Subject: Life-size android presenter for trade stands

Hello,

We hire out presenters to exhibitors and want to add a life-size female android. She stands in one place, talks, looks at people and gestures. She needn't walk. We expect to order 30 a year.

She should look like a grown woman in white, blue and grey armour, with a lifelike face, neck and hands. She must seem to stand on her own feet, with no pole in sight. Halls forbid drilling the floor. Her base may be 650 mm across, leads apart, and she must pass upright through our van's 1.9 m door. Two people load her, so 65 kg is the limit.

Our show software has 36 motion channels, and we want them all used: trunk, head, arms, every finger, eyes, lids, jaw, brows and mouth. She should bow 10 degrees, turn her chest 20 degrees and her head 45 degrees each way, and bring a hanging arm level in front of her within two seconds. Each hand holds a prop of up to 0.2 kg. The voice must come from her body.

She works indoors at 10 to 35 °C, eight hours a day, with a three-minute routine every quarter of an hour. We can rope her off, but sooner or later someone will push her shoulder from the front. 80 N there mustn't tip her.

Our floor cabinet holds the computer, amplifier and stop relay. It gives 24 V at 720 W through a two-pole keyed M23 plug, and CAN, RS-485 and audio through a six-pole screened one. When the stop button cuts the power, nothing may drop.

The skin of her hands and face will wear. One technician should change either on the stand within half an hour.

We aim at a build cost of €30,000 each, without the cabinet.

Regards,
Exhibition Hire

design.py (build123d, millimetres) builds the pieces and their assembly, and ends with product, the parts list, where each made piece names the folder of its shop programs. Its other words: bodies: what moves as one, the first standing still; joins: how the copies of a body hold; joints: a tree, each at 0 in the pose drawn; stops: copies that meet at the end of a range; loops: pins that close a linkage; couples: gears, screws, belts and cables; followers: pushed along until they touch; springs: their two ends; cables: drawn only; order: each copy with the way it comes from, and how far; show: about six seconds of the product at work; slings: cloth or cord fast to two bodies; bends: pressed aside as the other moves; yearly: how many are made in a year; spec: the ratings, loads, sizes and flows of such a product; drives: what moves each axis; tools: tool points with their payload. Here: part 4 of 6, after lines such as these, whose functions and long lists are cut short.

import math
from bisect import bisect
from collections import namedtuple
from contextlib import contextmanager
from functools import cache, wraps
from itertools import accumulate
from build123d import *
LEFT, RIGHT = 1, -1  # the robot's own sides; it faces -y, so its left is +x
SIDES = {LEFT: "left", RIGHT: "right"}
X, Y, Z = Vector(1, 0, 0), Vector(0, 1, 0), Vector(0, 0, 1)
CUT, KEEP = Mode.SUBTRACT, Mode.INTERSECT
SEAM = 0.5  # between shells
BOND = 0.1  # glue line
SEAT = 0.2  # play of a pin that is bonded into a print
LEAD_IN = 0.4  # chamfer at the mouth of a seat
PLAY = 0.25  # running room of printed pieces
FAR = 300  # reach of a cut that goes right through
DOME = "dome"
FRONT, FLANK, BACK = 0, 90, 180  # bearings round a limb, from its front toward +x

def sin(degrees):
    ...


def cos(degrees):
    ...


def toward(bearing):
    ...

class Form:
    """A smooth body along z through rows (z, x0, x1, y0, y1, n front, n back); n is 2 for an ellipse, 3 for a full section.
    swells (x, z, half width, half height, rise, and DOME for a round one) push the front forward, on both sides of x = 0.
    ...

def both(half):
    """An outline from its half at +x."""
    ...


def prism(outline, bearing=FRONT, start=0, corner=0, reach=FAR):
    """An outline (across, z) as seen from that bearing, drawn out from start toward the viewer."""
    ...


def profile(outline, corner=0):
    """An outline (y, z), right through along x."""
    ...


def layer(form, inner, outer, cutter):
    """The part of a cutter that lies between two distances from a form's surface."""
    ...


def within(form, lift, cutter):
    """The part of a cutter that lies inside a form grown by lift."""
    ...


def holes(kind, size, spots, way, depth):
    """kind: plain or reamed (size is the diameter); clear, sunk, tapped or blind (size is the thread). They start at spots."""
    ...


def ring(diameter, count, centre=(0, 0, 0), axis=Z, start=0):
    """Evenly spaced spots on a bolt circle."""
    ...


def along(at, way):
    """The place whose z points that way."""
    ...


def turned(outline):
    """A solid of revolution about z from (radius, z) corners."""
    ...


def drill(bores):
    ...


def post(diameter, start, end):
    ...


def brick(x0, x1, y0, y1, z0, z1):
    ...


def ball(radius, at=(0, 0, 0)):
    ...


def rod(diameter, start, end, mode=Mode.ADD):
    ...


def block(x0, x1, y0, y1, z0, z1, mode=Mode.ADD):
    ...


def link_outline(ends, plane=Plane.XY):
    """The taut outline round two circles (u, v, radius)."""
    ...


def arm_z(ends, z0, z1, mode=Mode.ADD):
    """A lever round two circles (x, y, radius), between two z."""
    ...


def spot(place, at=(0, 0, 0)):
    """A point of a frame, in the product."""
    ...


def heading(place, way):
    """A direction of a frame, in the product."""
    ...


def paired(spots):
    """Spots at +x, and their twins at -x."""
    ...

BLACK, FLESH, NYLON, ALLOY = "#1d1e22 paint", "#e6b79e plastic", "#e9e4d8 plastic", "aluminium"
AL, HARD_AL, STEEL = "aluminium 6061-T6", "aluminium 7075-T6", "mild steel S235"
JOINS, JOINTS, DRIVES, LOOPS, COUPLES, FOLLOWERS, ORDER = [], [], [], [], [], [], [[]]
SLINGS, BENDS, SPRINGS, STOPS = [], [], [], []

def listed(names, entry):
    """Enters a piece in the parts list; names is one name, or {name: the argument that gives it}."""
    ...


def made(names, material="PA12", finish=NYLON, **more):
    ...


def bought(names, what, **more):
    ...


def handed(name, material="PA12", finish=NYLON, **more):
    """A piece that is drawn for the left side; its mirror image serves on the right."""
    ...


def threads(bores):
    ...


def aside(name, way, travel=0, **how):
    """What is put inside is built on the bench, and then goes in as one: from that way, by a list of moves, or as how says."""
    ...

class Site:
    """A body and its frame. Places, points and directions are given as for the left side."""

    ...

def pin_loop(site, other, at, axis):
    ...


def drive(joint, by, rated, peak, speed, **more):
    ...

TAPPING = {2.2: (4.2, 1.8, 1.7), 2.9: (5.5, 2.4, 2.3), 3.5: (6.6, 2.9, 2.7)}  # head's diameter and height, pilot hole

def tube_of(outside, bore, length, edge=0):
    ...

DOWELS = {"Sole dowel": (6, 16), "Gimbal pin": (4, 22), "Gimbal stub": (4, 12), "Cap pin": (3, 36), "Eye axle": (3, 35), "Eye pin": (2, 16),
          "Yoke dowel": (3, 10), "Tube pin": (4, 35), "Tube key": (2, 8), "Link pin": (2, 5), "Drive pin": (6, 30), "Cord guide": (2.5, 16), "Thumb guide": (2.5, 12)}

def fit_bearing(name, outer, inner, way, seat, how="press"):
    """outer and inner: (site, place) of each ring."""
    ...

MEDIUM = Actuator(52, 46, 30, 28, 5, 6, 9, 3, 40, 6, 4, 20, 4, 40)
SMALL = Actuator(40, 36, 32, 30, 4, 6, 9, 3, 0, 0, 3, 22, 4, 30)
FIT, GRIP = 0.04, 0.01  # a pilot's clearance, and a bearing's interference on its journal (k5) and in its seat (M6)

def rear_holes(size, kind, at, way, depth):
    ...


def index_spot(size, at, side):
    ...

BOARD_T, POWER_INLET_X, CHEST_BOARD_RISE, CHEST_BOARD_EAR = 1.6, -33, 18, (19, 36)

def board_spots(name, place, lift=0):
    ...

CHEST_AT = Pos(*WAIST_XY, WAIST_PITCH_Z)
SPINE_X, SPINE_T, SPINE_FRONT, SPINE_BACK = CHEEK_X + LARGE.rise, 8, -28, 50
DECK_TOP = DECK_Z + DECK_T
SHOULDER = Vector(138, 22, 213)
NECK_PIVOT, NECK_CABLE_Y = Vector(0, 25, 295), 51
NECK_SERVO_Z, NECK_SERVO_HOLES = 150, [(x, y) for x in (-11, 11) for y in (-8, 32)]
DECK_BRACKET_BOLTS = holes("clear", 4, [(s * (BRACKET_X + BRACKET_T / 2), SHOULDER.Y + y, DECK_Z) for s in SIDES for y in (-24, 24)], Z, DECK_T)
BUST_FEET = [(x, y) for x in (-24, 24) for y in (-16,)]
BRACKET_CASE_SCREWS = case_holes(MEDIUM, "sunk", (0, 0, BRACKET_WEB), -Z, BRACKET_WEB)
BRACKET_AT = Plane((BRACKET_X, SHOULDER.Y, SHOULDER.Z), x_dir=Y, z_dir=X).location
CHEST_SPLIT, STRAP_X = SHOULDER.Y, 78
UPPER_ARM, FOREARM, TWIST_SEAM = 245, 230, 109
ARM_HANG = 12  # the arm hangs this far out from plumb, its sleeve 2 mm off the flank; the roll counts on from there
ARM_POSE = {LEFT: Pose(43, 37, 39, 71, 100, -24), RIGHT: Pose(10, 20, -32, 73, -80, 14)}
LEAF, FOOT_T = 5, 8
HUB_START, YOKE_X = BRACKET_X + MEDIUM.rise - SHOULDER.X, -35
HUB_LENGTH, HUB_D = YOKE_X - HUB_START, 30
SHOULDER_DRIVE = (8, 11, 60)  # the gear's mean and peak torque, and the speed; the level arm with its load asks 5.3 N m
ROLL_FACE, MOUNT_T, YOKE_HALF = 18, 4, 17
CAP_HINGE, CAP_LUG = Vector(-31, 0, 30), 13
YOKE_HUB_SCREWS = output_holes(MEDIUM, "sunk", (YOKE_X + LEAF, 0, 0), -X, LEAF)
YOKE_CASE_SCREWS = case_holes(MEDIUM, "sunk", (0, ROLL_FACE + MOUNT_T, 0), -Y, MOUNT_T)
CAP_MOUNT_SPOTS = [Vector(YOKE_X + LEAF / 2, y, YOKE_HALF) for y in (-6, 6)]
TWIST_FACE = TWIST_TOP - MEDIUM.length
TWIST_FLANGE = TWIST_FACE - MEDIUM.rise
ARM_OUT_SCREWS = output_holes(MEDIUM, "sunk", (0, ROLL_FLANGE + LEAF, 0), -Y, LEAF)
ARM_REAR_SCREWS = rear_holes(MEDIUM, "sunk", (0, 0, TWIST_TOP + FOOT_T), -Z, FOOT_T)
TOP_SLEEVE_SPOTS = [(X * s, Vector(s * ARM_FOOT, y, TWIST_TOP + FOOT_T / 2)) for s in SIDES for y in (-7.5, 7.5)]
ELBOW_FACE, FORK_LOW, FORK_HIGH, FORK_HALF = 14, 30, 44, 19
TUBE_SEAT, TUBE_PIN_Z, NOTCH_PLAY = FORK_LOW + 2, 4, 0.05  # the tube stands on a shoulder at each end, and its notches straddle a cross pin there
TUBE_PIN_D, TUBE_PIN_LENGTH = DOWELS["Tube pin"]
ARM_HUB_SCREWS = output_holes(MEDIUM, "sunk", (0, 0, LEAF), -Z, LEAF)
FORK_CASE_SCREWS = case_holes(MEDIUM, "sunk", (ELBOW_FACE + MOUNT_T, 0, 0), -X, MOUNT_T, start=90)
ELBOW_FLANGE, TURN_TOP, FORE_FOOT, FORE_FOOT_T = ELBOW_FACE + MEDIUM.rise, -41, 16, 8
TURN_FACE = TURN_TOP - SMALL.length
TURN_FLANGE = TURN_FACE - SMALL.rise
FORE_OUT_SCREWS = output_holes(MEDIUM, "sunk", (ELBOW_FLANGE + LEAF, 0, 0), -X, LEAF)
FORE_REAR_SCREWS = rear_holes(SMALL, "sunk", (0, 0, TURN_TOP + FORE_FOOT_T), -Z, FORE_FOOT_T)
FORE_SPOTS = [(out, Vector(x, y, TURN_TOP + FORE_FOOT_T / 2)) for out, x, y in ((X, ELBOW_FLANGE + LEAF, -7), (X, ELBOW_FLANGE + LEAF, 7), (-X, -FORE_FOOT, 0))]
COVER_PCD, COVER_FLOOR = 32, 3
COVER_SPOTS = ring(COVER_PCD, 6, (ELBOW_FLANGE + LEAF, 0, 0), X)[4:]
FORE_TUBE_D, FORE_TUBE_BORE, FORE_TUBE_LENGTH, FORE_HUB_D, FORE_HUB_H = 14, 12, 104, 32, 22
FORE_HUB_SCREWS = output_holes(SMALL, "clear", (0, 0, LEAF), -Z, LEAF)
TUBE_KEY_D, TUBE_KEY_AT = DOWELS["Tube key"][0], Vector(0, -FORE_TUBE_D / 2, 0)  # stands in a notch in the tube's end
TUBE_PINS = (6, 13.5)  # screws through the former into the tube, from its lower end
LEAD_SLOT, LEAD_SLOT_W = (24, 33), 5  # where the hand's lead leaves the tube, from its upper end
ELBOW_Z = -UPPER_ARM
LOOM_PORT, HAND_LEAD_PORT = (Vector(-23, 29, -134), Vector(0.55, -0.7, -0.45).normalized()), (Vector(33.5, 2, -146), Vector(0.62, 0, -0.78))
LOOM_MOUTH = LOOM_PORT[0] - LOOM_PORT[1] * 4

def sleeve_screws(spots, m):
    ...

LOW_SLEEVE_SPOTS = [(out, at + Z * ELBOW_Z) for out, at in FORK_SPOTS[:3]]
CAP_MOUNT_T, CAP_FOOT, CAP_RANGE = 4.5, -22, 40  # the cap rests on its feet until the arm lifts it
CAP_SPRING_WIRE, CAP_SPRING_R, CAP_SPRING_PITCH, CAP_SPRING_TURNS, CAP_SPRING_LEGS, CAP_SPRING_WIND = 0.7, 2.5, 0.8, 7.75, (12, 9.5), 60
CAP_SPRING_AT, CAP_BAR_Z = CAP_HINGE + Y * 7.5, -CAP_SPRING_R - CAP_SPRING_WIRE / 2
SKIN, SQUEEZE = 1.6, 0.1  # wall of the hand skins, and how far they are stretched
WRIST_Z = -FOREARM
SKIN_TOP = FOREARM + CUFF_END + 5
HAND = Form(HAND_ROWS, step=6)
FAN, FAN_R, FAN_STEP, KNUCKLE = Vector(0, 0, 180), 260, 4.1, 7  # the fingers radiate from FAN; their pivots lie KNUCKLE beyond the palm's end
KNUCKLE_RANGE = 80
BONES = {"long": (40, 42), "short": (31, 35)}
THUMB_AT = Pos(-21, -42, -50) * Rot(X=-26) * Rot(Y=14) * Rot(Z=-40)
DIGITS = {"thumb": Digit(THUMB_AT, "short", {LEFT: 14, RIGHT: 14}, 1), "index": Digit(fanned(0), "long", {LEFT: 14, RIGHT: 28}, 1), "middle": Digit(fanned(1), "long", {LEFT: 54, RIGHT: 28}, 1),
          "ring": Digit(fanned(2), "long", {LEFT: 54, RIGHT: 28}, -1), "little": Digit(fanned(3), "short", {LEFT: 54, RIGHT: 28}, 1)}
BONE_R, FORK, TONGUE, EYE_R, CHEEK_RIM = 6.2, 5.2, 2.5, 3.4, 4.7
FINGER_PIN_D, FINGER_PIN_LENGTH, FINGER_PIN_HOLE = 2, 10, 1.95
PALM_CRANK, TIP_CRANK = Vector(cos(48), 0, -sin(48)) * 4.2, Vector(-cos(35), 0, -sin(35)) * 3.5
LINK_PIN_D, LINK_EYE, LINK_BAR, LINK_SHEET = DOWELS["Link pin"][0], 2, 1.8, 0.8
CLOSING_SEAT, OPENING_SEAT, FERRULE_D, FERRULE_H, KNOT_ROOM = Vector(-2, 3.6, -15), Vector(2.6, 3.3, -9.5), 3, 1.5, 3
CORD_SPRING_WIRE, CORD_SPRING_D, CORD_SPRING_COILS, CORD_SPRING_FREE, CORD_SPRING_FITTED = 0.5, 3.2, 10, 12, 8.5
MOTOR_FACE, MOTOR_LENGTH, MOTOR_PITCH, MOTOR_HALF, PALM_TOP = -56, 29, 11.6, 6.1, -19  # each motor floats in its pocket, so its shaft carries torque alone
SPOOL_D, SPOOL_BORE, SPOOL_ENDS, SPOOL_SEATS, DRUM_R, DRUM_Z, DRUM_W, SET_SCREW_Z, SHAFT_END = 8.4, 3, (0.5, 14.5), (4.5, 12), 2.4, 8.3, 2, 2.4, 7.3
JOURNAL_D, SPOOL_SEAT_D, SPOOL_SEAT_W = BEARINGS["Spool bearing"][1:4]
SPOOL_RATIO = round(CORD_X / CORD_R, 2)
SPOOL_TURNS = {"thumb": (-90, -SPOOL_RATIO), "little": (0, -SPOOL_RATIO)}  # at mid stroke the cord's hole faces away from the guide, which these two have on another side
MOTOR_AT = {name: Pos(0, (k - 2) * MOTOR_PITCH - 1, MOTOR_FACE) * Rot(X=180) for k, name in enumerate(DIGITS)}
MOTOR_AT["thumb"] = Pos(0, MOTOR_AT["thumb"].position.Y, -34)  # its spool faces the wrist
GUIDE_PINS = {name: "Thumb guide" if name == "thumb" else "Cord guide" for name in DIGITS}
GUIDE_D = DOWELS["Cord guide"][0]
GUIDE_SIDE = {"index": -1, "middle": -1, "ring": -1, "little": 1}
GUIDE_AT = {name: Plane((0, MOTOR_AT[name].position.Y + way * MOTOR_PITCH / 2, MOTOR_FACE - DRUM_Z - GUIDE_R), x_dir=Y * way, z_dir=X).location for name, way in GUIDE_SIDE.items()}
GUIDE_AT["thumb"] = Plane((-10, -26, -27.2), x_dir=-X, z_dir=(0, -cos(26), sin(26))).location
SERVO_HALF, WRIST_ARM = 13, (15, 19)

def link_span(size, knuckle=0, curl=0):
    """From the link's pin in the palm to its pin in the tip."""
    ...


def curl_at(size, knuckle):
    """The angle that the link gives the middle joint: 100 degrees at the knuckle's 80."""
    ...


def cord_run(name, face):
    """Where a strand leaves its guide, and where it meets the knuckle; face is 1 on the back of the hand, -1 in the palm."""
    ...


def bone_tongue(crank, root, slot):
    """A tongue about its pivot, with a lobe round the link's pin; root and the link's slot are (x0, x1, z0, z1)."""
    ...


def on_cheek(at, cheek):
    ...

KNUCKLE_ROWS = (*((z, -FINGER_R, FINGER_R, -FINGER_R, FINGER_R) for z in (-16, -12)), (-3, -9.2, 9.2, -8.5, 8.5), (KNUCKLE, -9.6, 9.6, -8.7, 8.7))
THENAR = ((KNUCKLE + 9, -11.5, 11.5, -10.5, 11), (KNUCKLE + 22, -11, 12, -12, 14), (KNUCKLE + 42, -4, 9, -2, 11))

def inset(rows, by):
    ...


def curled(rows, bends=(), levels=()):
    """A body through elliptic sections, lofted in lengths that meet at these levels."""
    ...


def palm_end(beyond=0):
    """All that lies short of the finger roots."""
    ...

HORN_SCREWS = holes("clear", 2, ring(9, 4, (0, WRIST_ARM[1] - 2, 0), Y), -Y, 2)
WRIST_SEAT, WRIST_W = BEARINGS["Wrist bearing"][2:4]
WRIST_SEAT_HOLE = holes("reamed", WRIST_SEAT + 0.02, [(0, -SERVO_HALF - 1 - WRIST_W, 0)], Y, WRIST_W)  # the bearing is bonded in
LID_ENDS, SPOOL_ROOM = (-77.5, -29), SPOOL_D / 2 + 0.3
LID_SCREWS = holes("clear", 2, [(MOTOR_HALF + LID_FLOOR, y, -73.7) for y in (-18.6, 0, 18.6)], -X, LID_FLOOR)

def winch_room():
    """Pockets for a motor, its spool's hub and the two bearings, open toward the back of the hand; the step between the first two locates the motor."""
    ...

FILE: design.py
@handed("Palm", finish=FLESH)
def make_palm():
    drum = (SPOOL_SEATS[0] + SPOOL_SEAT_W - 0.2, SPOOL_SEATS[1] - 0.4)
    with BuildPart() as palm:
        add(within(HAND, SQUEEZE - SKIN, palm_end() & brick(-FAR, FAR, -FAR, FAR, -FAR, PALM_TOP) - brick(MOTOR_HALF, FAR, -FAR, FAR, LID_ENDS[0] - PLAY, 0)))
        arms = [post(15, (0, y0, 0), (0, y1, 0)) + brick(-5.5, 5.5, y0, y1, PALM_TOP - 2, 0) for y0, y1 in (WRIST_ARM, (-SERVO_HALF - 1 - WRIST_W, -SERVO_HALF - 1))]
        thenar = curled(inset([KNUCKLE_ROWS[-1], *THENAR], SKIN + 0.2)).moved(THUMB_AT) & brick(-FAR, FAR, -FAR, FAR, -FAR, -22.5)
        add([*arms, thenar, *(bone_tongue(PALM_CRANK, (0.1 - EYE_R, 4.6, -1, KNUCKLE + 2), (-9, 9, -9, 0.4)).moved(digit.at) for digit in DIGITS.values())])
        rooms = [winch_room().moved(at) for at in MOTOR_AT.values()]
        rooms.append(brick(-SPOOL_ROOM, FAR, -22, 31, MOTOR_FACE - drum[0], MOTOR_FACE - drum[1]))  # from the drums to their guides
        rooms += [brick(-9, 0, -3.4, 3.4, *drum).moved(MOTOR_AT["thumb"]), brick(-2.2, 2.8, -9, 12, -3.6, 3.6).moved(GUIDE_AT["thumb"]) & brick(-FAR, FAR, -FAR, FAR, -31, 0)]
        rooms.append(brick(2, FAR, -17.7, 25, MOTOR_FACE + MOTOR_LENGTH - 1, -10))  # motor leads
        add(rooms, mode=CUT)
        add([post(1.6, a, b + (a - b).normalized() * 5) for name in DIGITS for face in SIDES for a, b in [cord_run(name, face)]], mode=CUT)  # on the cord's own line, so it rubs nowhere
        drill(HORN_SCREWS + holes("plain", 4.2, [b.at for b in HORN_SCREWS], Y, 5) + WRIST_SEAT_HOLE + guide_holes(DIGITS) + holes("plain", TAPPING[2.2][2], [b.at for b in LID_SCREWS], -X, 8))
    return palm.part


def guide_foot(name):
    return GUIDE_AT[name] * Pos(Z=-DOWELS[GUIDE_PINS[name]][1] / 2)


def guide_holes(names):
    return [b for name in names for b in holes("plain", GUIDE_D + SEAT, [guide_foot(name).position], heading(GUIDE_AT[name], Z), 30)]


@handed("Motor lid")
def make_motor_lid():  # holds the finger motors down and carries the skin of the hand's back
    low, high = LID_ENDS
    with BuildPart() as lid:
        add(within(HAND, SQUEEZE - SKIN, prism([(-30, low + 2), (-20, low), (20, low), (30.5, low + 2), (30.5, MOTOR_FACE), (24, MOTOR_FACE + 8), (24, high),
                                                (-22, high), (-22, MOTOR_FACE + 3), (-30, MOTOR_FACE)], FLANK, MOTOR_HALF)))
        add([brick((SPOOL_SEAT_D + BOND) / 2, MOTOR_HALF, -3.5, 3.5, z, z + SPOOL_SEAT_W).moved(MOTOR_AT[name]) for name in GUIDE_SIDE for z in (SPOOL_SEATS[0] + 0.2, SPOOL_SEATS[1])])  # over the bearings
        drill(guide_holes(GUIDE_SIDE) + LID_SCREWS + holes("plain", 4.6, [b.at for b in LID_SCREWS], X, 6))
    return lid.part


FINGER_MOTOR = "gear motor 12 mm, 7.4 V 0.44 A, 600:1, 28 rpm, 0.56 N m at stall, with potentiometer"
# A quarter of stall for good and half at the hand board's limit of 0.22 A, times the spool's ratio and 0.7 for the cord's friction; the skin takes 0.04 N m of it in a fist.
FINGER_DRIVE = (0.15, 0.3, 90)


@bought("Finger motor", FINGER_MOTOR, finish="brass", grams=11)
def make_finger_motor():
    with BuildPart() as motor:
        rod(12, (0, 0, -24), (0, 0, -9))
        block(-6, 6, -5, 5, -FAR, FAR, KEEP)
        block(-6, 6, -5, 5, -9, 0)
        block(-6, 6, -5, 5, -MOTOR_LENGTH, -24)
        rod(3.1, (0, 0, -4), (0, 0, 0), CUT)
    return motor.part


def d_shaft(diameter, z0, z1):
    """A shaft with a flat on its +y side."""
    return post(diameter, (0, 0, z0), (0, 0, z1)) - brick(-9, 9, diameter / 2 - 0.5, 9, z0, z1)


@bought("Finger motor output", FINGER_MOTOR, finish="steel", grams=0.6)
def make_finger_motor_output():
    with BuildPart() as shaft:
        add(d_shaft(SPOOL_BORE - 2 * GRIP, SPOOL_ENDS[0], SHAFT_END))
        rod(3, (0, 0, -3.95), (0, 0, 0.5))
    return shaft.part


SET_SCREW_AT, SET_SCREW_LENGTH = Vector(0, 4, SET_SCREW_Z), 3
SPOOL_HOLES = (holes("tapped", 2, [(0, SPOOL_D / 2, SET_SCREW_Z)], -Y, SPOOL_D / 2 - 1)
               + holes("plain", 1.2, [(0, DRUM_R, DRUM_Z)], -Y, 1.2))  # the cord's middle passes through here, and is knotted in the bore


def cord_spool_outline():
    (low, high), r, bore, journal, seat = SPOOL_ENDS, SPOOL_D / 2, SPOOL_BORE / 2, (JOURNAL_D + GRIP / 2) / 2, SPOOL_SEATS[0]  # k5
    drum = [(journal, DRUM_Z - DRUM_W / 2), (DRUM_R, DRUM_Z - DRUM_W / 2), (DRUM_R, DRUM_Z + DRUM_W / 2), (journal, DRUM_Z + DRUM_W / 2)]
    return [(bore, low), (r, low), (r, seat - 0.3), (journal + 0.4, seat - 0.3), (journal + 0.4, seat), (journal, seat), *drum, (journal, high - 0.2), (journal - 0.2, high), (bore, high)]


@made("Cord spool", "brass C360", "brass")
def make_cord_spool():
    with BuildPart() as spool:
        add(turned(cord_spool_outline()))
        drill(SPOOL_HOLES)
    return spool.part


@bought("Spool screw", f"ISO4026 M2x{SET_SCREW_LENGTH}")
def make_spool_screw():
    with BuildPart() as screw:
        add(turned([(0, -SET_SCREW_LENGTH), (0.75, -SET_SCREW_LENGTH), (1, 0.25 - SET_SCREW_LENGTH), (1, 0), (0, 0)]))
        with BuildSketch():
            RegularPolygon(0.45, 6, major_radius=False)
        extrude(amount=-1.2, mode=CUT)
    return screw.part


WRIST_SERVO = "coreless servo 15 x 36 x 26, 7.4 V 1.2 A, 500:1 steel gears, 1 N m continuous, magnetic encoder, 60 mm lead with Pico-Lock plug"
WRIST_SERVO_SPOTS, WRIST_LEAD = [Vector(7.5, y, 23) for y in (-8, 8)], Vector(0, 0, 29.5)
WRIST_SERVO_THREADS = holes("tapped", 2, WRIST_SERVO_SPOTS, -X, 6) + holes("tapped", 3, [(0, -SERVO_HALF - 1, 0)], Y, 7)
WRIST_HORN_THREADS = holes("tapped", 2, ring(9, 4, (0, WRIST_ARM[0], 0), Y), -Y, 4.5)


@bought("Wrist servo", WRIST_SERVO, finish="#33343a paint", grams=34, threads=threads(WRIST_SERVO_THREADS + holes("tapped", 2, [at - X * 15 for at in WRIST_SERVO_SPOTS], X, 6)))
def make_wrist_servo():
    with BuildPart() as servo:
        rod(15, (0, -SERVO_HALF, 0), (0, SERVO_HALF, 0))
        block(-7.5, 7.5, -SERVO_HALF, SERVO_HALF, 0, 28.5)
        rod(4.2, (0, -SERVO_HALF - 1, 0), (0, 0, 0))
        rod(4, WRIST_LEAD - Z * 2, WRIST_LEAD)  # the lead's sleeve
        rod(13.1, (0, SERVO_HALF - 3, 0), (0, SERVO_HALF, 0), CUT)
        drill(WRIST_SERVO_THREADS + holes("tapped", 2, [at - X * 15 for at in WRIST_SERVO_SPOTS], X, 6))
    return servo.part


@bought("Wrist servo output", WRIST_SERVO, finish=ALLOY, grams=2, threads=threads(WRIST_HORN_THREADS))
def make_wrist_servo_output():
    with BuildPart() as horn:
        rod(13, (0, SERVO_HALF - 2.95, 0), (0, WRIST_ARM[0], 0))
        drill(WRIST_HORN_THREADS)
    return horn.part


FORMER_LOW, FORMER_TOP = 18, SKIN_TOP - 5
TUBE_END = FOREARM + TURN_FLANGE - LEAF - FORE_TUBE_LENGTH
HAND_BOARD_X, BOARD_WINDOW, COVER_T = 9, (12, 31, 138), 1.2  # half width and ends of the window, through which a finger reaches every plug
HAND_BOARD_AT = Plane((HAND_BOARD_X, 0, 93), x_dir=Y, z_dir=X).location  # its upright plugs lie at the wide end of the forearm
HAND_BOARD_SPOTS = {side: [Vector(at.X, side * at.Y, at.Z) for at in board_spots("Hand board", HAND_BOARD_AT)] for side in SIDES}  # one board serves both arms
FORMER_TUBE_SCREWS = holes("plain", TAPPING[2.9][2], [(-13, 0, TUBE_END + z) for z in TUBE_PINS], X, 8)
FORMER_SERVO_SCREWS = holes("clear", 2, [at + X * 2.5 for at in WRIST_SERVO_SPOTS], -X, 2.5)


def cover_outline(ledge):
    half, low, high = BOARD_WINDOW
    return brick(0, FAR, -half - ledge, half + ledge, low - ledge, high + ledge)


@made("Board cover", finish=FLESH)
def make_board_cover():  # lies in a rebate and keeps the skin off the plugs
    with BuildPart() as cover:
        add(layer(HAND, SQUEEZE - SKIN - COVER_T, SQUEEZE - SKIN, cover_outline(2 - PLAY)))
    return cover.part


@handed("Forearm former", finish=FLESH)
def make_forearm_former():
    with BuildPart() as former:
        add(within(HAND, SQUEEZE - SKIN, brick(-FAR, FAR, -FAR, FAR, FORMER_LOW, FORMER_TOP)))
        add(within(HAND, -SKIN - 2.4, brick(-FAR, FAR, -FAR, FAR, TUBE_END + 18, FAR)), mode=CUT)
        z = HAND_BOARD_SPOTS[LEFT][1].Z  # a rib in two halves: the hand's lead passes between them as the former slides along the tube
        add([within(HAND, -SKIN - 1, brick(*span, z - 4, z + 4)) for span in ((-FAR, -LEAD_SLOT_W / 2, -7, 7), (LEAD_SLOT_W / 2, HAND_BOARD_X, -FAR, FAR))])
        half, low, high = BOARD_WINDOW
        add(cover_outline(2) - HAND.solid(SQUEEZE - SKIN - COVER_T, HAND.beside(cover_outline(2))), mode=CUT)
        add([brick(HAND_BOARD_X, FAR, -half, half, low, high), post(FORE_TUBE_D + BOND, (0, 0, TUBE_END), (0, 0, FAR)), brick(-7.55, 7.55, -SERVO_HALF - 0.1, SERVO_HALF + 0.1, 0, 28.6),
             brick(-3, HAND_BOARD_X + 1, -6, 6, 28, TUBE_END - 1.5), brick(8.8, 13.2, -5, 5, 0, low + 1)], mode=CUT)  # the last two pass the plugs of the wrist servo (10 x 2) and the finger motors (7 x 3)
        drill(FORMER_SERVO_SCREWS + holes("plain", 4.4, [b.at for b in FORMER_SERVO_SCREWS], X, 20) + holes("plain", TAPPING[2.2][2], HAND_BOARD_SPOTS[LEFT] + HAND_BOARD_SPOTS[RIGHT], -X, 5.5)
              + FORMER_TUBE_SCREWS + holes("plain", 6, [b.at for b in FORMER_TUBE_SCREWS], -X, 10))
    return former.part


def build_hand(side, hand):
    """Returns the palm."""
    word = SIDES[side]
    palm = hand.put("Palm", Z)
    for name, digit in DIGITS.items():
        angle, tag, first = digit.pose[side], f"{word} {name}", BONES[digit.size][0]
        root, seat, curl = hand.moved(digit.at), hand.moved(MOTOR_AT[name]), curl_at(digit.size, angle)
        near = root.hinge(tag, tag + " first bone", (0, 0, 0), Y, angle, (0, KNUCKLE_RANGE))
        tip = near.hinge(tag + " curl", tag + " tip", (0, 0, -first), Y, curl)
        link = root.hinge(tag + " link", tag + " link", PALM_CRANK, Y)
        middle, ratio = SPOOL_TURNS.get(name, (180, SPOOL_RATIO))
        spool = seat.hinge(tag + " spool", tag + " spool", (0, 0, 0), Z, middle + ratio * (angle - KNUCKLE_RANGE / 2))
        with aside(tag + " winch", hand.way(X), 30):
            drive(tag, seat.motor("Finger motor", Location(), (spool, Location()), Z), *FINGER_DRIVE)
            with aside(tag + " spool", spool.way(Z), 10):  # its hub stands on an anvil while a sleeve presses the inner rings on
                drum = spool.put("Cord spool", Z, 10)
                for z in SPOOL_SEATS:
                    JOINS.append([fit_bearing("Spool bearing", (seat, Pos(Z=z)), (spool, Pos(Z=z)), Z, palm, "glue"), drum, "press"])
            spool.put("Spool screw", Y, 5, along(SET_SCREW_AT, Y))
        COUPLES.append({"follows": tag + " spool", "drive": tag, "ratio": ratio, "cable": True})
        span = link_span(digit.size, angle, curl)
        link.put(f"Finger link {digit.size}", span, 8, Plane(Y * -LINK_SHEET / 2, x_dir=span, z_dir=Y).location, Rot(Z=180))
        root.put("Link pin", Y, 6, along(PALM_CRANK - Y * TONGUE, Y), press=palm)
        end = tip.put(f"Tip bone {digit.size}", X, 8, over=Rot(Z=180))
        tip.put("Link pin", Y, 6, along(TIP_CRANK - Y * TONGUE, Y), press=end)
        closing, opening = on_cheek(CLOSING_SEAT, digit.cheek), on_cheek(OPENING_SEAT, digit.cheek) - Z * CORD_SPRING_FITTED
        with aside(tag + " bone", near.way(X), 16):
            near.put(f"First bone {digit.size}", X, 16, over=Rot(Z=180))  # its cheeks shut both link pins in
            spring = near.put("Cord spring", [Z * -KNOT_ROOM, (2 * opening.X, 2 * opening.Y, 0)], place=Pos(opening))
            SPRINGS.append({"copy": spring, "from": [near.body, near.point(opening)], "to": [near.body, near.point(opening + Z * CORD_SPRING_FITTED)]})
            for at in (opening, closing):
                near.put("Cord ferrule", (at.X, at.Y, 0), 6, Pos(at - Z * FERRULE_H))
        for site, tongue in ((root, palm), (tip, end)):
            near.on(site).put("Finger pin", [Y * (FINGER_PIN_LENGTH + 0.5), X * 25], place=Pos(Z=-first * (site is tip)), press=tongue)
        pin_loop(link, tip, span, Y)
        FINGERS.append((name, hand, spool, near))
    for name, pin in GUIDE_PINS.items():
        hand.put(pin, heading(GUIDE_AT[name], Z), 20, guide_foot(name), glue=palm)
    hand.put("Motor lid", X, 10)
    hand.screws("TAPPING 2.2x6.5", LID_SCREWS)
    return palm


FINGERS, ARMS = [], {}

def build_arm(side, chest):
    word, pose = SIDES[side], ARM_POSE[side]
    half = Site("chest", CHEST_AT, side)
    bracket = half.moved(BRACKET_AT)
    shoulder = half.hinge(f"{word} shoulder pitch", f"{word} shoulder", SHOULDER, -X, pose.pitch, (-20, 110))
    upper = shoulder.hinge(f"{word} shoulder roll", f"{word} upper arm", (0, 0, 0), -Y, pose.roll, (ARM_HANG, ARM_HANG + 80))
    lower = upper.hinge(f"{word} arm twist", f"{word} lower arm", (0, 0, TWIST_FACE), Z, pose.twist, (-60, 60)).moved(Pos(Z=-TWIST_FACE))
    fork = lower.moved(Pos(Z=ELBOW_Z))
    elbow = fork.hinge(f"{word} elbow", f"{word} elbow", (0, 0, 0), -X, pose.elbow, (0, 115))
    fore = elbow.hinge(f"{word} forearm twist", f"{word} forearm", (0, 0, TURN_FACE), -Z, pose.turn, (-85, 105)).moved(Pos(Z=-TURN_FACE))
    wrist = fore.moved(Pos(Z=WRIST_Z))
    hub = shoulder.moved(along((HUB_START, 0, 0), X))

    with aside(f"{word} shoulder drive", Z, 20):
        seat = bracket.put("Shoulder bracket", Z)
        drive(f"{word} shoulder pitch", bracket.motor("Shoulder actuator", Location(), (hub, Pos(Z=-MEDIUM.rise) * Rot(Z=180)), -Z, 20), *SHOULDER_DRIVE, brake=True)
        bracket.screws("ISO10642 M3x10", BRACKET_CASE_SCREWS)
    half.screws("ISO4762 M4x12", DECK_BRACKET_BOLTS[:2])
    bracket.put("Shoulder strap", Y, 80, glue=seat)
    hub.put("Yoke dowel", Z, 10, Pos(index_spot(MEDIUM, (0, 0, HUB_LENGTH - 6), X * side)), press=hub.put("Shoulder hub", Z, 15))
    shoulder.put("Shoulder yoke", X, 10, over=Rot(Y=180))
    shoulder.screws("ISO10642 M4x30", YOKE_HUB_SCREWS)
    roll = along((0, ROLL_FACE, 0), Y)
    drive(f"{word} shoulder roll", shoulder.motor("Shoulder actuator", roll, (upper, roll), -Y, 20), *SHOULDER_DRIVE, brake=True)
    shoulder.screws("ISO10642 M3x10", YOKE_CASE_SCREWS)
    twist = along((0, 0, TWIST_FACE), -Z)
    with aside(f"{word} twist drive", [upper.way(Y * 2.5), upper.way(Z * -70)]):
        upper.put("Arm bracket", Z)
        sleeve = upper.put("Shoulder sleeve", -Z, 60)
        for screw in sleeve_screws(TOP_SLEEVE_SPOTS, 3):
            upper.screws("ISO4762 M3x10", [screw])
        upper.put("Shoulder plate", -Y, 10, glue=sleeve)
        upper.put("Armpit plate", -X, 10, glue=sleeve)
        drive(f"{word} arm twist", upper.motor("Arm actuator", twist, (lower, twist), -Z, 70), 5, 10, 90)
        upper.screws("ISO10642 M3x14", ARM_REAR_SCREWS)
    upper.screws("ISO10642 M4x12", ARM_OUT_SCREWS)
    socket = lower.moved(along((0, 0, TWIST_FLANGE), -Z))
    with aside(f"{word} arm hub", socket.way(Z), 20):
        cup = socket.put("Arm hub", Z)
        socket.put("Tube pin", Y, 40, along((0, -TUBE_PIN_LENGTH / 2, LEAF + TUBE_PIN_Z), Y), press=cup)
    socket.screws("ISO10642 M4x12", ARM_HUB_SCREWS)
    with aside(f"{word} elbow fork", lower.way(-Z), 30):
        collar = fork.put("Elbow fork", Z, over=Rot(Z=180))
        fork.put("Tube pin", Y, 40, along((0, -TUBE_PIN_LENGTH / 2, TUBE_SEAT + TUBE_PIN_Z), Y), press=collar)
        fork.put("Upper-arm tube", Z, 20, Pos(Z=TUBE_SEAT), glue=[collar, cup])
        sleeve = lower.put("Upper-arm sleeve", Z, 140)
        for screw in sleeve_screws(LOW_SLEEVE_SPOTS, 2.5):
            lower.screws("ISO4762 M2.5x8", [screw])
        lower.put("Loom bush", -LOOM_PORT[1], 10, along(LOOM_MOUTH, -LOOM_PORT[1]), press=sleeve)
        lower.put("Biceps plate", -Y, 10, glue=sleeve)
        lower.put("Triceps guard", Y, 10, glue=sleeve)
    bend = along((ELBOW_FACE, 0, 0), X)
    drive(f"{word} elbow", fork.motor("Arm actuator", bend * Rot(Z=90), (elbow, bend), -X, 70), 5, 10, 90)
    fork.screws("ISO10642 M3x10", FORK_CASE_SCREWS)
    turn = along((0, 0, TURN_FACE), -Z)
    with aside(f"{word} forearm drive", [elbow.way(X * 2.5), elbow.way(Z * -60)]):
        elbow.put("Forearm bracket", Z, over=Rot(Z=180))
        sleeve = elbow.put("Forearm sleeve", -Z, 40)
        for screw in sleeve_screws(FORE_SPOTS, 2.5):
            elbow.screws("ISO4762 M2.5x8", [screw])
        drive(f"{word} forearm twist", elbow.motor("Twist actuator", turn, (fore, turn), -Z, 45), 1.5, 3, 120)
        elbow.screws("ISO10642 M3x14", FORE_REAR_SCREWS)
    elbow.screws("ISO10642 M4x12", FORE_OUT_SCREWS)
    elbow.put("Elbow cover", X, 10, along((ELBOW_FLANGE + LEAF, 0, 0), X))
    elbow.screws("ISO4762 M2.5x8", holes("clear", 2.5, [at + X * COVER_FLOOR for at in COVER_SPOTS], -X, 0))
    elbow.put("Elbow guard", Y, 20, glue=sleeve)
    elbow.put("Cuff", -Z, 30, glue=sleeve)
    plug = fore.moved(along((0, 0, TURN_FLANGE), -Z))
    spigot = plug.put("Forearm hub", Z, 20)
    plug.put("Tube key", Z, 24, Pos(TUBE_KEY_AT), press=spigot)
    plug.screws("ISO4762 M3x12", FORE_HUB_SCREWS)
    plug.put("Forearm tube", Z, 25, Pos(Z=LEAF), Rot(Z=180), glue=spigot)

    with aside(f"{word} forearm and hand", wrist.way(-Z), 120):
        former = wrist.put("Forearm former", Z)
        hand = wrist.hinge(f"{word} wrist", f"{word} hand", (0, 0, 0), Y, pose.wrist, (-35, 35))
        drive(f"{word} wrist", wrist.motor("Wrist servo", Location(), (hand, Location()), -Z, 20), 1, 1.4, 120)
        wrist.screws("ISO4762 M2x6", FORMER_SERVO_SCREWS)
        wrist.put("Hand board", X, 30, HAND_BOARD_AT)
        wrist.screws("TAPPING 2.2x6.5", holes("clear", 2, [at + X * BOARD_T for at in HAND_BOARD_SPOTS[side]], -X, 0))
        with aside(f"{word} hand", hand.way(-Z), 30):
            palm = build_hand(side, hand)
        idler = along((0, -SERVO_HALF - 1, 0), -Y)
        fit_bearing("Wrist bearing", (hand, idler), (wrist, idler), -Y, palm, "glue")
        wrist.screws("ISO4762 M3x8", holes("clear", 3, [(0, -SERVO_HALF - 1 - WRIST_W, 0)], Y, 0))
        hand.screws("ISO4762 M2x6", HORN_SCREWS)
    wrist.screws("TAPPING 2.9x9.5", FORMER_TUBE_SCREWS)
    wrist.put("Board cover", X, 10, over=Rot(Z=180), glue=former)  # once the hand's lead is plugged in; on transfer tape, so it peels off
    glove = stretches(wrist.on(hand).copy("Hand skin"), wrist, hand)
    wrist.step([glove], None, along=former)  # it is rolled on like a stocking, and its own stretch holds it
    JOINS.extend([glove, under, "press"] for under in (former, palm))

    mount = shoulder.put("Cap mount", Z, 10, over=Rot(Z=180))
    shoulder.screws("ISO4762 M2.5x8", holes("clear", 2.5, [at + Z * CAP_MOUNT_T for at in CAP_MOUNT_SPOTS], -Z, 0))
    cap = shoulder.hinge(f"{word} shoulder cap", f"{word} cap", CAP_HINGE, -Y, 0, (0, CAP_RANGE)).moved(Pos(-CAP_HINGE))
    coil = Vector(CAP_HINGE.X, side * CAP_SPRING_AT.Y, CAP_HINGE.Z)
    spring = shoulder.put("Cap spring", Z, 15, Pos(coil), Rot(Z=180))
    lid = cap.put("Shoulder cap", [X * 4, (X + Z) * 35], over=Rot(Z=180))
    SPRINGS.append({"copy": spring, "from": [shoulder.body, shoulder.point(coil + (CAP_SPRING_R, 0, -CAP_SPRING_LEGS[0]))],
                    "to": [cap.body, shoulder.point(coil + (CAP_SPRING_LEGS[1], -side * CAP_SPRING_TURNS * CAP_SPRING_PITCH, -CAP_SPRING_R))]})
    STOPS.append({"joint": f"{word} shoulder cap", "at": CAP_RANGE, "between": [lid, mount]})
    shoulder.put("Cap pin", -Y, 70, along(CAP_HINGE - Y * 18, Y), glue=mount)
    FOLLOWERS.append({"joint": f"{word} shoulder cap", "between": [lid, f"Shoulder sleeve {word}-1"], "toward": -1})
    ARMS[side] = (half, shoulder, upper, lower, fork, elbow, wrist, hand)


def stretches(skin, first, second):
    """A silicone skin that is fast to two bodies."""
    SLINGS.append([skin, first.body, second.body])  # it stretches with the joint and never stops it
    return skin


# ---------------------------------------------------------------- Neck; its origin is the gimbal's centre

POST_D, POST_FOOT_D, POST_FOOT_T, POST_FLAT, POST_FLAT_END, POST_TOP = 14, 30, 8, 5, -14, 6
POST_LENGTH = NECK_PIVOT.Z - DECK_TOP
GIMBAL, GIMBAL_WINDOW, GIMBAL_H = (22, 32), (2 * POST_FLAT + 0.1, 21), 9
LUG_Y, LUG_T, LUG_HALF, NECK_PLATE_Z, NECK_PLATE_T = GIMBAL[1] / 2 + 0.05, 6, 14, 12, 4
ROD_BALL, ROD_BALL_W = 8, 8
ROD_TOP = Vector(LUG_HALF + ROD_BALL_W / 2, LUG_Y + LUG_T / 2, 0)
CRANK_X, CRANK_T = SPINE_X - 7, 4
ROD_FOOT = Vector(CRANK_X - ROD_BALL_W / 2, ROD_TOP.Y, NECK_SERVO_Z - NECK_PIVOT.Z)
YAW_FACE = NECK_PLATE_Z + NECK_PLATE_T + SMALL.length
CHASSIS_Z, CHASSIS_T = YAW_FACE + SMALL.rise, 4
CHASSIS_TOP = CHASSIS_Z + CHASSIS_T
POST_HOLES = holes("tapped", 3, ring(22, 4, (0, 0, -POST_LENGTH), start=45), Z, POST_FOOT_T) + holes("reamed", 4.05, [(POST_FLAT, 0, 0)], -X, 2 * POST_FLAT)


def neck_post_outline():
    r, foot = POST_D / 2, -POST_LENGTH
    return [(0, foot - 3), (4.5, foot - 3), (5 - FIT / 2, foot - 2.5), (5 - FIT / 2, foot), (POST_FOOT_D / 2, foot), (POST_FOOT_D / 2, foot + POST_FOOT_T), (r, foot + POST_FOOT_T), (r, POST_TOP - 2.5), (r - 2.5, POST_TOP), (0, POST_TOP)]


@made("Neck post", AL, "black anodised aluminium")
def make_neck_post():
    with BuildPart() as column:
        add(turned(neck_post_outline()))
        for side in SIDES:
            block(side * POST_FLAT, side * POST_D, -POST_D, POST_D, POST_FLAT_END, POST_TOP, CUT)
        drill(POST_HOLES)
    return column.part


GIMBAL_HOLES = holes("reamed", 3.98, [(GIMBAL[0] / 2, 0, 0)], -X, GIMBAL[0]) + holes("reamed", 3.98, [(0, GIMBAL[1] / 2, 0)], -Y, GIMBAL[1])


@made("Neck gimbal", "brass C360", "brass")
def make_neck_gimbal():
    with BuildPart() as gimbal:
        with BuildSketch(Plane.XY.offset(-GIMBAL_H / 2)):
            RectangleRounded(*GIMBAL, 4)
            RectangleRounded(*GIMBAL_WINDOW, 2.5, mode=CUT)
        extrude(amount=GIMBAL_H)
        drill(GIMBAL_HOLES)
    return gimbal.part


NECK_PLATE_SCREWS = rear_holes(SMALL, "sunk", (0, 0, NECK_PLATE_Z), Z, NECK_PLATE_T)
NECK_PLATE_HOLES = (NECK_PLATE_SCREWS + holes("plain", 10, [(0, 0, NECK_PLATE_Z)], Z, NECK_PLATE_T) + holes("reamed", 4.05, [(0, LUG_Y + LUG_T, 0)], -Y, 2 * (LUG_Y + LUG_T))
                    + [b for s in SIDES for b in holes("blind", 3, [(s * LUG_HALF, ROD_TOP.Y, 0)], X * -s, 8)])


@made("Neck plate", AL, "black anodised aluminium")
def make_neck_plate():
    with BuildPart() as saddle:
        block(-LUG_HALF - 2, LUG_HALF + 2, -LUG_Y - LUG_T, LUG_Y + LUG_T, NECK_PLATE_Z, NECK_PLATE_Z + NECK_PLATE_T)
        for side in SIDES:
            block(-LUG_HALF, LUG_HALF, side * LUG_Y, side * (LUG_Y + LUG_T), -5, NECK_PLATE_Z)
        drill(NECK_PLATE_HOLES)
    return saddle.part


NECK_SERVO = "bus servo 28.5 x 46.5 x 30, 24 V 1.2 A, 200:1 metal gears, magnetic encoder"
NECK_SERVO_THREADS = holes("tapped", 2.5, [(x, y, 0) for x, y in NECK_SERVO_HOLES], -Z, 6)
HORN_RISE = SPINE_X + SPINE_T - CRANK_X - CRANK_T
NECK_HORN_THREADS = holes("tapped", 2.5, ring(12, 4, (0, 0, HORN_RISE), start=45), -Z, 6)
NECK_SERVO_AT = Plane((SPINE_X + SPINE_T, NECK_PIVOT.Y, NECK_SERVO_Z), x_dir=Y, z_dir=-X).location


@bought("Neck servo", NECK_SERVO, finish="#33343a paint", grams=76, threads=threads(NECK_SERVO_THREADS))
def make_neck_servo():
    with BuildPart() as servo:
        with BuildSketch():
            with Locations((0, 12)):
                RectangleRounded(28.5, 46.5, 3)
        extrude(amount=-30)
        rod(18.1, (0, 0, -4), (0, 0, 0), CUT)
        block(-5, 5, 30, 36, -24, -20, CUT)  # keyed socket
        drill(NECK_SERVO_THREADS)
    return servo.part


@bought("Neck servo output", NECK_SERVO, finish=ALLOY, grams=8, threads=threads(NECK_HORN_THREADS))
def make_neck_servo_output():
    with BuildPart() as horn:
        rod(18, (0, 0, -3.95), (0, 0, HORN_RISE))
        drill(NECK_HORN_THREADS)
    return horn.part


NECK_CRANK_SCREWS = holes("clear", 2.5, ring(12, 4, (0, 0, CRANK_T), start=45), -Z, CRANK_T)
NECK_CRANK_HOLES = NECK_CRANK_SCREWS + holes("tapped", 3, [(ROD_TOP.Y, 0, CRANK_T)], -Z, CRANK_T)


@made("Neck crank", AL, "black anodised aluminium")
def make_neck_crank():
    with BuildPart() as crank:
        arm_z([(0, 0, 10), (ROD_TOP.Y, 0, 5)], 0, CRANK_T)
        drill(NECK_CRANK_HOLES)
    return crank.part


ROD_SPAN = (ROD_TOP - ROD_FOOT).length
PUSHROD = f"pushrod M3 with two rod ends, {ROD_SPAN:.0f} mm between centres"


@bought("Pushrod", PUSHROD, finish="steel", grams=13)
def make_pushrod():
    with BuildPart() as link:
        rod(3, (0, 0, 5), (0, 0, ROD_SPAN - 5))
        for z, inward in ((0, 1), (ROD_SPAN, -1)):
            rod(10.5, (-1.7, 0, z), (1.7, 0, z))
            rod(4.5, (0, 0, z + inward * 6.5), (0, 0, z + inward * 18))
            add(ball(ROD_BALL / 2 + 0.04, (0, 0, z)), mode=CUT)
    return link.part


@bought("Pushrod ball", PUSHROD, finish="brass", grams=1.5)
def make_pushrod_ball():
    with BuildPart() as bead:
        add(ball(ROD_BALL / 2))
        rod(4.4, (-ROD_BALL_W / 2, 0, 0), (ROD_BALL_W / 2, 0, 0))
        rod(3.1, (-ROD_BALL_W, 0, 0), (ROD_BALL_W, 0, 0), CUT)
    return bead.part


# ---------------------------------------------------------------- Neck and bust skin, in the chest's frame

FACE_SKIN = 2.4
BUST = Form([(168, -103, 103, -54, 90, 2.8), (205, -99.5, 99.5, -32.5, 86, 3), (230, -96, 96, -15, 77, 3), (246, -88, 88, -6, 68, 3), (256, -74, 74, -7, 65, 2.6), (264, -53, 53, -9, 64, 2.2), (276, -38.5, 38.5, -11, 63, 2),
             (300, -36, 36, -12, 61, 2), (330, -35.5, 35.5, -10.5, 60.5, 2), (352, -35.5, 35.5, -10.5, 60.5, 2)],
            swells=[(42, 232, 30, 6, 3), (0, 238, 9, 10, -3)], step=6.2, around=40)
NECK_SKIN, NECK_TOP, NECK_RING_D = 2.6, 345, 66
NECK_RING_H, NECK_BARB, TIE_W, TIE_T, TIE_BITE = 22, 0.9, 3.6, 1.1, 0.8  # a tie draws the skin down on the head's ring, above its barb
TIE_AT = Pos(Z=CHASSIS_Z - NECK_RING_H + 7)
BUST_HEM = both([(34, 176), (64, 194), (STRAP_X, 204), (STRAP_X, NECK_TOP)])  # front view
BUST_BACK_HEM = 224
# Headed studs on a skin's back are pulled through the shell under it, and button it on
BUTTON_LIP, BUTTON_HEAD, BUTTON_SHANK = 2, 3, 8
BUST_STUD_D, BUST_STUDS = 4, [Vector(x, y, 256) for x, y in paired([(55, 19), (55, 37)])]


def button(diameter, seat, inward):
    r, lip = diameter / 2, diameter / 2 + BUTTON_LIP
    return turned([(0, -BUTTON_SHANK), (r, -BUTTON_SHANK), (r, 0), (lip, 0), (lip, 1), (r - 0.5, BUTTON_HEAD), (0, BUTTON_HEAD)]).moved(along(seat, inward))


def button_holes(form, skin, diameter, seats, inward):
    head = diameter + 2 * BUTTON_LIP
    add([within(form, -skin - 1, post(head + 2, at, at - inward * 20)) for at in seats])
    drill(holes("plain", diameter + 2 * BOND, seats, -inward, 20) + holes("plain", head + 0.6, seats, inward, 2 * BUTTON_HEAD))


def bust_buttons():
    return [within(BUST, -1, button(BUST_STUD_D, at, -Z)) for at in BUST_STUDS]


def bust_trim():
    """What lies within the skin's hems."""
    return prism(BUST_HEM, start=-FAR) - brick(-FAR, FAR, 40, FAR, 0, BUST_BACK_HEM)


@made("Neck skin", "silicone", FLESH)
def make_neck_skin():  # parted from the face skin under the jaw
    with BuildPart() as skin:
        add(BUST.wall(-NECK_SKIN, 0) & bust_trim())
        add(bust_buttons())
    return skin.part


def tie_lock(play=0):
    skin = NECK_RING_D / 2 + NECK_SKIN
    return brick(-3 - play, 3 + play, skin, skin + 4.5 + play, -1 - play, TIE_W + 1 + play)


@bought("Neck tie", f"cable tie {TIE_W} x 300, cut to length", material="nylon", finish=NYLON)
def make_neck_tie():
    bore = NECK_RING_D + 2 * (NECK_SKIN - TIE_BITE)
    with BuildPart() as tie:
        add(tube_of(bore + 2 * TIE_T, bore, TIE_W))
        add(tie_lock())
    return tie.part


@made("Bust former")
def make_bust_former():
    with BuildPart() as former:
        add(layer(BUST, -NECK_SKIN - 2, SQUEEZE - NECK_SKIN, prism(both([(32, 192), (32, 246), (62, 246), (62, 262)]), start=-FAR)))
        block(-FAR, FAR, 40, FAR, 0, BUST_BACK_HEM + 2, CUT)
        for x, y in BUST_FEET:
            add(within(BUST, -NECK_SKIN - 1, brick(x - 5, x + 5, y + 5, -FAR, DECK_TOP, DECK_TOP + 16) - brick(-FAR, FAR, -FAR, -24, 0, 193)))
        drill(holes("plain", TAPPING[2.9][2], [(*p, DECK_TOP) for p in BUST_FEET], Z, 10))
        button_holes(BUST, NECK_SKIN, BUST_STUD_D, BUST_STUDS, -Z)
    return former.part


# ---------------------------------------------------------------- Head; its origin is the gimbal's centre

HEAD_ROWS = [(-11, -7, 7, -88, -72, 2), (-7.5, -17, 17, -95, -54, 2), (1, -30, 30, -99, -24, 2), (12, -43, 43, -99, 8, 2, 2.2), (28, -54, 54, -99, 40, 2.05, 2.2), (48, -62, 62, -99, 58, 2.2, 2.2),
             (72, -66, 66, -97, 69, 2.4, 2.2), (97, -69, 69, -97, 76, 2.6, 2.2), (120, -70, 70, -100, 79, 2.55, 2.2), (145, -68, 68, -98, 78, 2.4, 2.2), (170, -58, 58, -85, 68), (188, -40, 40, -62, 48), (198, -10, 10, -20, 6)]
EYE = Vector(33, -75, 97)
EYE_R_BALL, LID_IN, LID_OUT, SOCKET = 14.5, 15.3, 16.3, 16.7  # all the play of carrier and lid together takes 0.6 of the gap
MOUTH_Z = 29
BONE_SWELLS = [(19, 97, 11, 13, -6.5), (36, 110, 18, 8, -1.5), (36, 62, 21, 21, 5.5), (0, 31, 24, 17, 4), (0, 3, 15, 10, 2), (0, 15, 18, 5, -1.5)]
FLESH_SWELLS = [(0, 90, 7.5, 16, 2.5), (0, 73, 8, 13, 7), (0, 59, 8.5, 8.5, 13), (10.5, 55, 5.5, 5, 4.5), (0, 49, 8, 3.5, -2.5),  # nose
                (5, 34, 7, 4.4, 3.4), (13, 32, 7, 3, 1.8), (0, 23.4, 13, 5, 4.8, DOME), (0, 42, 3, 5, -1), (23, 29, 4, 4, -1),  # lips
                (33, 97, 14, 11, 1.5), (34, 119, 19, 2.6, 1)]  # lids and brows
CRANIUM = Form(HEAD_ROWS, BONE_SWELLS, step=7.2, around=40, crowd=25)
FACE = Form(HEAD_ROWS, BONE_SWELLS + FLESH_SWELLS, step=2.8, around=84, crowd=40)
SKULL_WALL, MASK_EDGE = 2.2, -22
JAW_AXIS, JAW_X = Vector(0, -30, 70), 37
STUD_D, STUD_SEAT = 6, 6.5  # the head's seat lies that deep under the face
SKULL_STUDS, JAW_STUDS = [(0, 140), (0, 51), *paired([(36, 66)])], [(0, 7), *paired([(13, 7)])]  # headed studs that button the mask on
# A brow or mouth corner is buttoned into a rigid slider, which holds its stud right up to the skin and runs in a T-slot of the skull. A cord, knotted in the slider's eye, draws it along the face,
# and the skin draws it back. Each is the stud's place and the way that it moves, in the front view
SKIN_PULLS, SKIN_TRAVEL, SHEATH_SETBACK, SHEATH_DIP, SHEATH_D = {"brow": ((31, 125), 90), "mouth corner": ((34, 37), 60)}, 7, 20, 25, 1.5
SLIDER_STUD_D, SLIDER_NECK, SLIDER_W, SLIDER_NOSE, SLIDER_EYE = 9, 12, 17, 9.5, 7.5
SLIDER_TOP, SLIDER_FOOT = -0.6, (-5.3, -3.7)  # under the skin's back
CORD_LEVEL = sum(SLIDER_FOOT) / 2


def eye_opening(side):
    x, z = side * EYE.X, EYE.Z
    inner, outer = Vector(x - side * 15, -FAR, z - 1.5), Vector(x + side * 15, -FAR, z + 1.5)
    rim = Wire([Edge.make_three_point_arc(inner, (x - side * 2, -FAR, z + 7.5), outer), Edge.make_three_point_arc(outer, (x + side * 2, -FAR, z - 6), inner)])
    return Solid.extrude(Face(rim), Y * (FAR + EYE.Y))


def face_y(x, z):
    """How far forward the bone form lies there."""
    run = CRANIUM.run_at(z)
    return min((CRANIUM.point(a / 2, run) for a in range(-140, 141)), key=lambda p: abs(p.X - x)).Y


def stud_seat(x, z):
    return Vector(x, face_y(x, z) + STUD_SEAT, z)


def stud_holes(spots):
    button_holes(CRANIUM, FACE_SKIN, STUD_D, [stud_seat(*at) for at in spots], Y)


@cache
def pull_at(name, side=LEFT):
    """A slider's place at rest, on the skin's back: y is the way that it moves, z points outward."""
    (x, z), slope = SKIN_PULLS[name]
    middle = CRANIUM.seen(FRONT, side * (x + SKIN_TRAVEL / 2 * cos(slope)), z + SKIN_TRAVEL / 2 * sin(slope), -FACE_SKIN)
    run = middle.z_dir.cross(Vector(sin(slope), 0, -side * cos(slope))).normalized()
    return Plane(middle.origin - run * SKIN_TRAVEL / 2, x_dir=run.cross(middle.z_dir), z_dir=middle.z_dir).location


def sheath_stop(at, way):
    """The stepped hole that seats a sheath's end; the sheath leaves that way."""
    return holes("plain", SHEATH_D + 0.2, [at], way, 8) + holes("plain", 1, [at], -way, 5)


def skull_stop(name, side=LEFT):
    return spot(pull_at(name, side), (0, SHEATH_SETBACK, CORD_LEVEL - 1.6)), heading(pull_at(name, side), (0, cos(SHEATH_DIP), -sin(SHEATH_DIP)))


@made("Face slider")
def make_face_slider():
    low, high = SLIDER_FOOT
    with BuildPart() as slider:
        block(-SLIDER_W / 2, SLIDER_W / 2, -SLIDER_NECK / 2 - 1, SLIDER_NOSE, low, high)
        fillet(slider.edges().filter_by(Axis.Z), 2)
        rod(SLIDER_NECK, Z * low, Z * SLIDER_TOP)
        drill(holes("plain", SLIDER_STUD_D, [(0, 0, 0)], -Z, -low) + holes("plain", 1.2, [Y * SLIDER_EYE], -Z, -low))
        chamfer(slider.faces().sort_by(Axis.Z)[-1].edges(), LEAD_IN)
    return slider.part


@cache
def face_bodies():
    """The outside and the inside of the mask."""
    studs = [button(STUD_D, stud_seat(*at), Y) for at in SKULL_STUDS + JAW_STUDS]
    studs += [button(SLIDER_STUD_D, Z * SLIDER_FOOT[0], -Z).moved(pull_at(name, side)) for name in SKIN_PULLS for side in SIDES]
    inside = CRANIUM.solid(-FACE_SKIN).cut(*studs).fuse(*(ball(SOCKET, (s * EYE.X, EYE.Y, EYE.Z)) for s in SIDES), post(78, (0, 0, -40), (0, 0, 40)))
    return FACE.solid() & brick(-FAR, FAR, -FAR, MASK_EDGE, -FAR, 172), inside


def face_openings():
    mouth = Wire([Edge.make_three_point_arc((-21, -FAR, MOUTH_Z), (0, -FAR, MOUTH_Z + 0.2), (21, -FAR, MOUTH_Z)), Edge.make_three_point_arc((21, -FAR, MOUTH_Z), (0, -FAR, MOUTH_Z - 1), (-21, -FAR, MOUTH_Z))])
    return [eye_opening(LEFT), eye_opening(RIGHT), Solid.extrude(Face(mouth), Y * (FAR - 80))]


@made("Face skin", "silicone", FLESH)
def make_face_skin():
    outside, inside = face_bodies()
    with BuildPart() as skin:
        add(outside)
        add(inside, mode=CUT)
        add(face_openings(), mode=CUT)
    return skin.part


CHASSIS_FRONT, CHASSIS_BACK = -60, 46
SKULL_SPOTS = {-1: [Vector(s * 22, CHASSIS_FRONT, CHASSIS_TOP + 3) for s in SIDES], 1: [Vector(s * 14, CHASSIS_BACK, CHASSIS_TOP + 16) for s in SIDES]}


def skull_screws(way):
    return holes("plain", 3.2, [at + Y * way * 3 for at in SKULL_SPOTS[way]], Y * -way, 3)


def skull_bosses(way, lift):
    add([within(CRANIUM, lift, post(9.5, at, at + Y * way * 60)) for at in SKULL_SPOTS[way]])
    drill(skull_screws(way) + holes("plain", 6.2, [b.at for b in skull_screws(way)], Y * way, 60))


def bone_wall():
    return CRANIUM.wall(-FACE_SKIN - SKULL_WALL, -FACE_SKIN - BOND)


@made("Skull")
def make_skull():
    with BuildPart() as skull:
        add(bone_wall() & profile([(-FAR, MOUTH_Z + 8), (-60, MOUTH_Z + 8), (MASK_EDGE, 56), (MASK_EDGE, 172), (-FAR, 172)]))
        skull_bosses(-1, -FACE_SKIN - 1)
        (low, high), half, neck, head, end = SLIDER_FOOT, (SLIDER_W + PLAY) / 2, SLIDER_NECK / 2 + PLAY, SLIDER_STUD_D / 2 + BUTTON_LIP + PLAY, SLIDER_NOSE + SKIN_TRAVEL
        guide = brick(-half - 1.8, half + 1.8, -SLIDER_NECK / 2 - 1, SHEATH_SETBACK + 3, low - 2, 2) + brick(-3, 3, end, SHEATH_SETBACK + 3, low - 4.5, low)
        slot = Solid.extrude(link_outline([(0, -14, neck), (0, SKIN_TRAVEL, neck)], Plane.XY.offset(low)), Z * 9) + [brick(-half, half, -30, end, low - PLAY / 2, high + PLAY / 2), brick(-head, head, -14, end, low - 5, low)]
        places = [pull_at(name, side) for name in SKIN_PULLS for side in SIDES]
        add([within(CRANIUM, -FACE_SKIN - 0.6, guide.moved(at)) for at in places])
        add([slot.moved(at) for at in places], mode=CUT)
        stud_holes(SKULL_STUDS)
        drill(holes("plain", 2 * SOCKET + 4, [(s * EYE.X, -FAR, EYE.Z) for s in SIDES], Y, FAR - 55) + [b for name in SKIN_PULLS for side in SIDES for b in sheath_stop(*skull_stop(name, side))])
    return skull.part


@made("Cranial cap")
def make_cranial_cap():
    with BuildPart() as cap:
        add(CRANIUM.solid() & profile([(MASK_EDGE + SEAM, 56), (FAR, 56), (FAR, FAR), (-FAR, FAR), (-FAR, 172 + SEAM), (MASK_EDGE + SEAM, 172 + SEAM)]))
        add(CRANIUM.solid(-SKULL_WALL), mode=CUT)
        skull_bosses(1, -1)
        drill(holes("plain", 12, ring(56, 5, (0, 0, 150), start=90), Z, 60))
    return cap.part


JAW_ARM = (JAW_X + 0.8, JAW_X + 4)


@made("Jaw")
def make_jaw():
    with BuildPart() as jaw:
        add(bone_wall() & profile([(-FAR, -2), (-70, -2), (-56, 12), (-56, MOUTH_Z - 7), (-FAR, MOUTH_Z - 7)]))
        for side in SIDES:
            x0, x1 = sorted(side * x for x in JAW_ARM)
            add(within(CRANIUM, -FACE_SKIN - 1, Solid.extrude(link_outline([(JAW_AXIS.Y, JAW_AXIS.Z, 6), (-58, 20, 5)], Plane.YZ.offset(x0)), X * (x1 - x0))))
        horn_hub(JAW_SERVO_AT * HORN_TURNS["Jaw"])
        rod(3 + PLAY, JAW_AXIS, JAW_AXIS - X * 50, CUT)
        stud_holes(JAW_STUDS)
    return jaw.part


@made({"Upper teeth": 1, "Lower teeth": -1}, "resin", "#f4f1e8 plastic")
def make_teeth(way):
    edge = MOUTH_Z + way * 0.6
    with BuildPart() as teeth:
        add(layer(CRANIUM, -FACE_SKIN - SKULL_WALL - 2.5, -FACE_SKIN - SKULL_WALL - BOND, brick(-18, 18, -FAR, -60, edge, edge + way * 15)))
        add([brick(x - 0.3, x + 0.3, -FAR, 0, edge, edge + way * 6) for x in (-14, -7.5, 0, 7.5, 14)], mode=CUT)
    return teeth.part


# Micro servos: the origin is on the shaft, in the top face; the case lies along +y.
# Catalogue name, and the torque that each gives for good and at stall
SERVOS = {"Micro servo": ("micro servo 12 x 23 x 22, 6 V 0.6 A, 250:1 metal gears, 0.3 N m at stall, potentiometer", 0.1, 0.3),
          "Jaw servo": ("coreless micro servo 12 x 23 x 22, 6 V 1.3 A, 250:1 steel gears, 0.6 N m at stall, potentiometer", 0.2, 0.6)}
TAB_TOP, TAB_T, TAB_HOLES, SPLINE_D, SPLINE_H = -5, 1.5, (-8.5, 19.5), 4.8, 4
HORN_TOP, SPLINE_THREAD = SPLINE_H + 1.2, holes("tapped", 2, [(0, 0, SPLINE_H)], -Z, 5)
HORN_SCREW = holes("clear", 2, [(0, 0, HORN_TOP)], -Z, HORN_TOP)
SPLINE_TEETH, SPLINE_DEPTH, HORN_FOOT, HORN_D, HORN_ARM, HORN_T = 25, 0.25, 0.8, 7, 5.4, 1.6
HORN_TURNS = {"Servo crank": Rot(Z=0), "Pan crank": Rot(Z=-90), "Cord pulley": Rot(Z=180), "Jaw": Rot(Z=60)}  # the horn's arm lies along the lever's
LID_LEVER, LID_LINK, TILT_LINK, PAN_OFFSET = 21, 75, 99, 8
LEVER_X, LINK_T, LEVER_T = 13.2, 2.5, 3
LID_SERVO_AT = Plane((LEVER_X + LEVER_T + 0.8, EYE.Y + LID_LINK, EYE.Z), x_dir=Y, z_dir=-X).location
TILT_SERVO_AT = Plane((-LEVER_T - 0.8, EYE.Y + TILT_LINK, EYE.Z), x_dir=-Y, z_dir=X).location
JAW_SERVO_AT = Plane((JAW_X, JAW_AXIS.Y, JAW_AXIS.Z), x_dir=Z, z_dir=X).location
PAN_SERVO_AT = Plane((0, PAN_OFFSET, 14.8), x_dir=Y, z_dir=-Z).location  # from the eye axis
SHELF_Z, PULLEY_D, PULLEY_GROOVE = 136, 16, 2.8
CORD_SERVO_AT = {"brow": Pos(23, -6, SHELF_Z - TAB_TOP + TAB_T), "mouth corner": Pos(41, -6, SHELF_Z - TAB_TOP + TAB_T)}
HEAD_BOARD_AT = along((0, 42, 112), Y)

@listed({name: name for name in SERVOS}, lambda name, _: {"bought": SERVOS[name][0], "finish": "#24252b plastic", "grams": 13})
def make_micro_servo(name):
    with BuildPart() as servo:
        block(-6, 6, -6, 17, -22, 0)
        block(-6, 6, -11, 22, TAB_TOP - TAB_T, TAB_TOP)
        drill(holes("plain", 2.3, [(0, y, 0) for y in TAB_HOLES], -Z, 8) + holes("plain", SPLINE_D + 0.1, [(0, 0, 0)], -Z, 4))
    return servo.part


def spline(z0, z1, room=0):
    corners = [toward(180 * k / SPLINE_TEETH) * (SPLINE_D / 2 + room - k % 2 * SPLINE_DEPTH) + Z * z0 for k in range(2 * SPLINE_TEETH)]
    return Solid.extrude(Face(Wire.make_polygon(corners)), Z * (z1 - z0))


@listed({name + " output": name for name in SERVOS}, lambda _, name: {"bought": SERVOS[name][0], "finish": "brass", "grams": 1, "threads": threads(SPLINE_THREAD)})
def make_micro_servo_output(name):
    with BuildPart() as shaft:
        add(spline(HORN_FOOT, SPLINE_H))
        rod(SPLINE_D + 0.04, (0, 0, -3.95), (0, 0, HORN_FOOT))
        drill(SPLINE_THREAD)
    return shaft.part
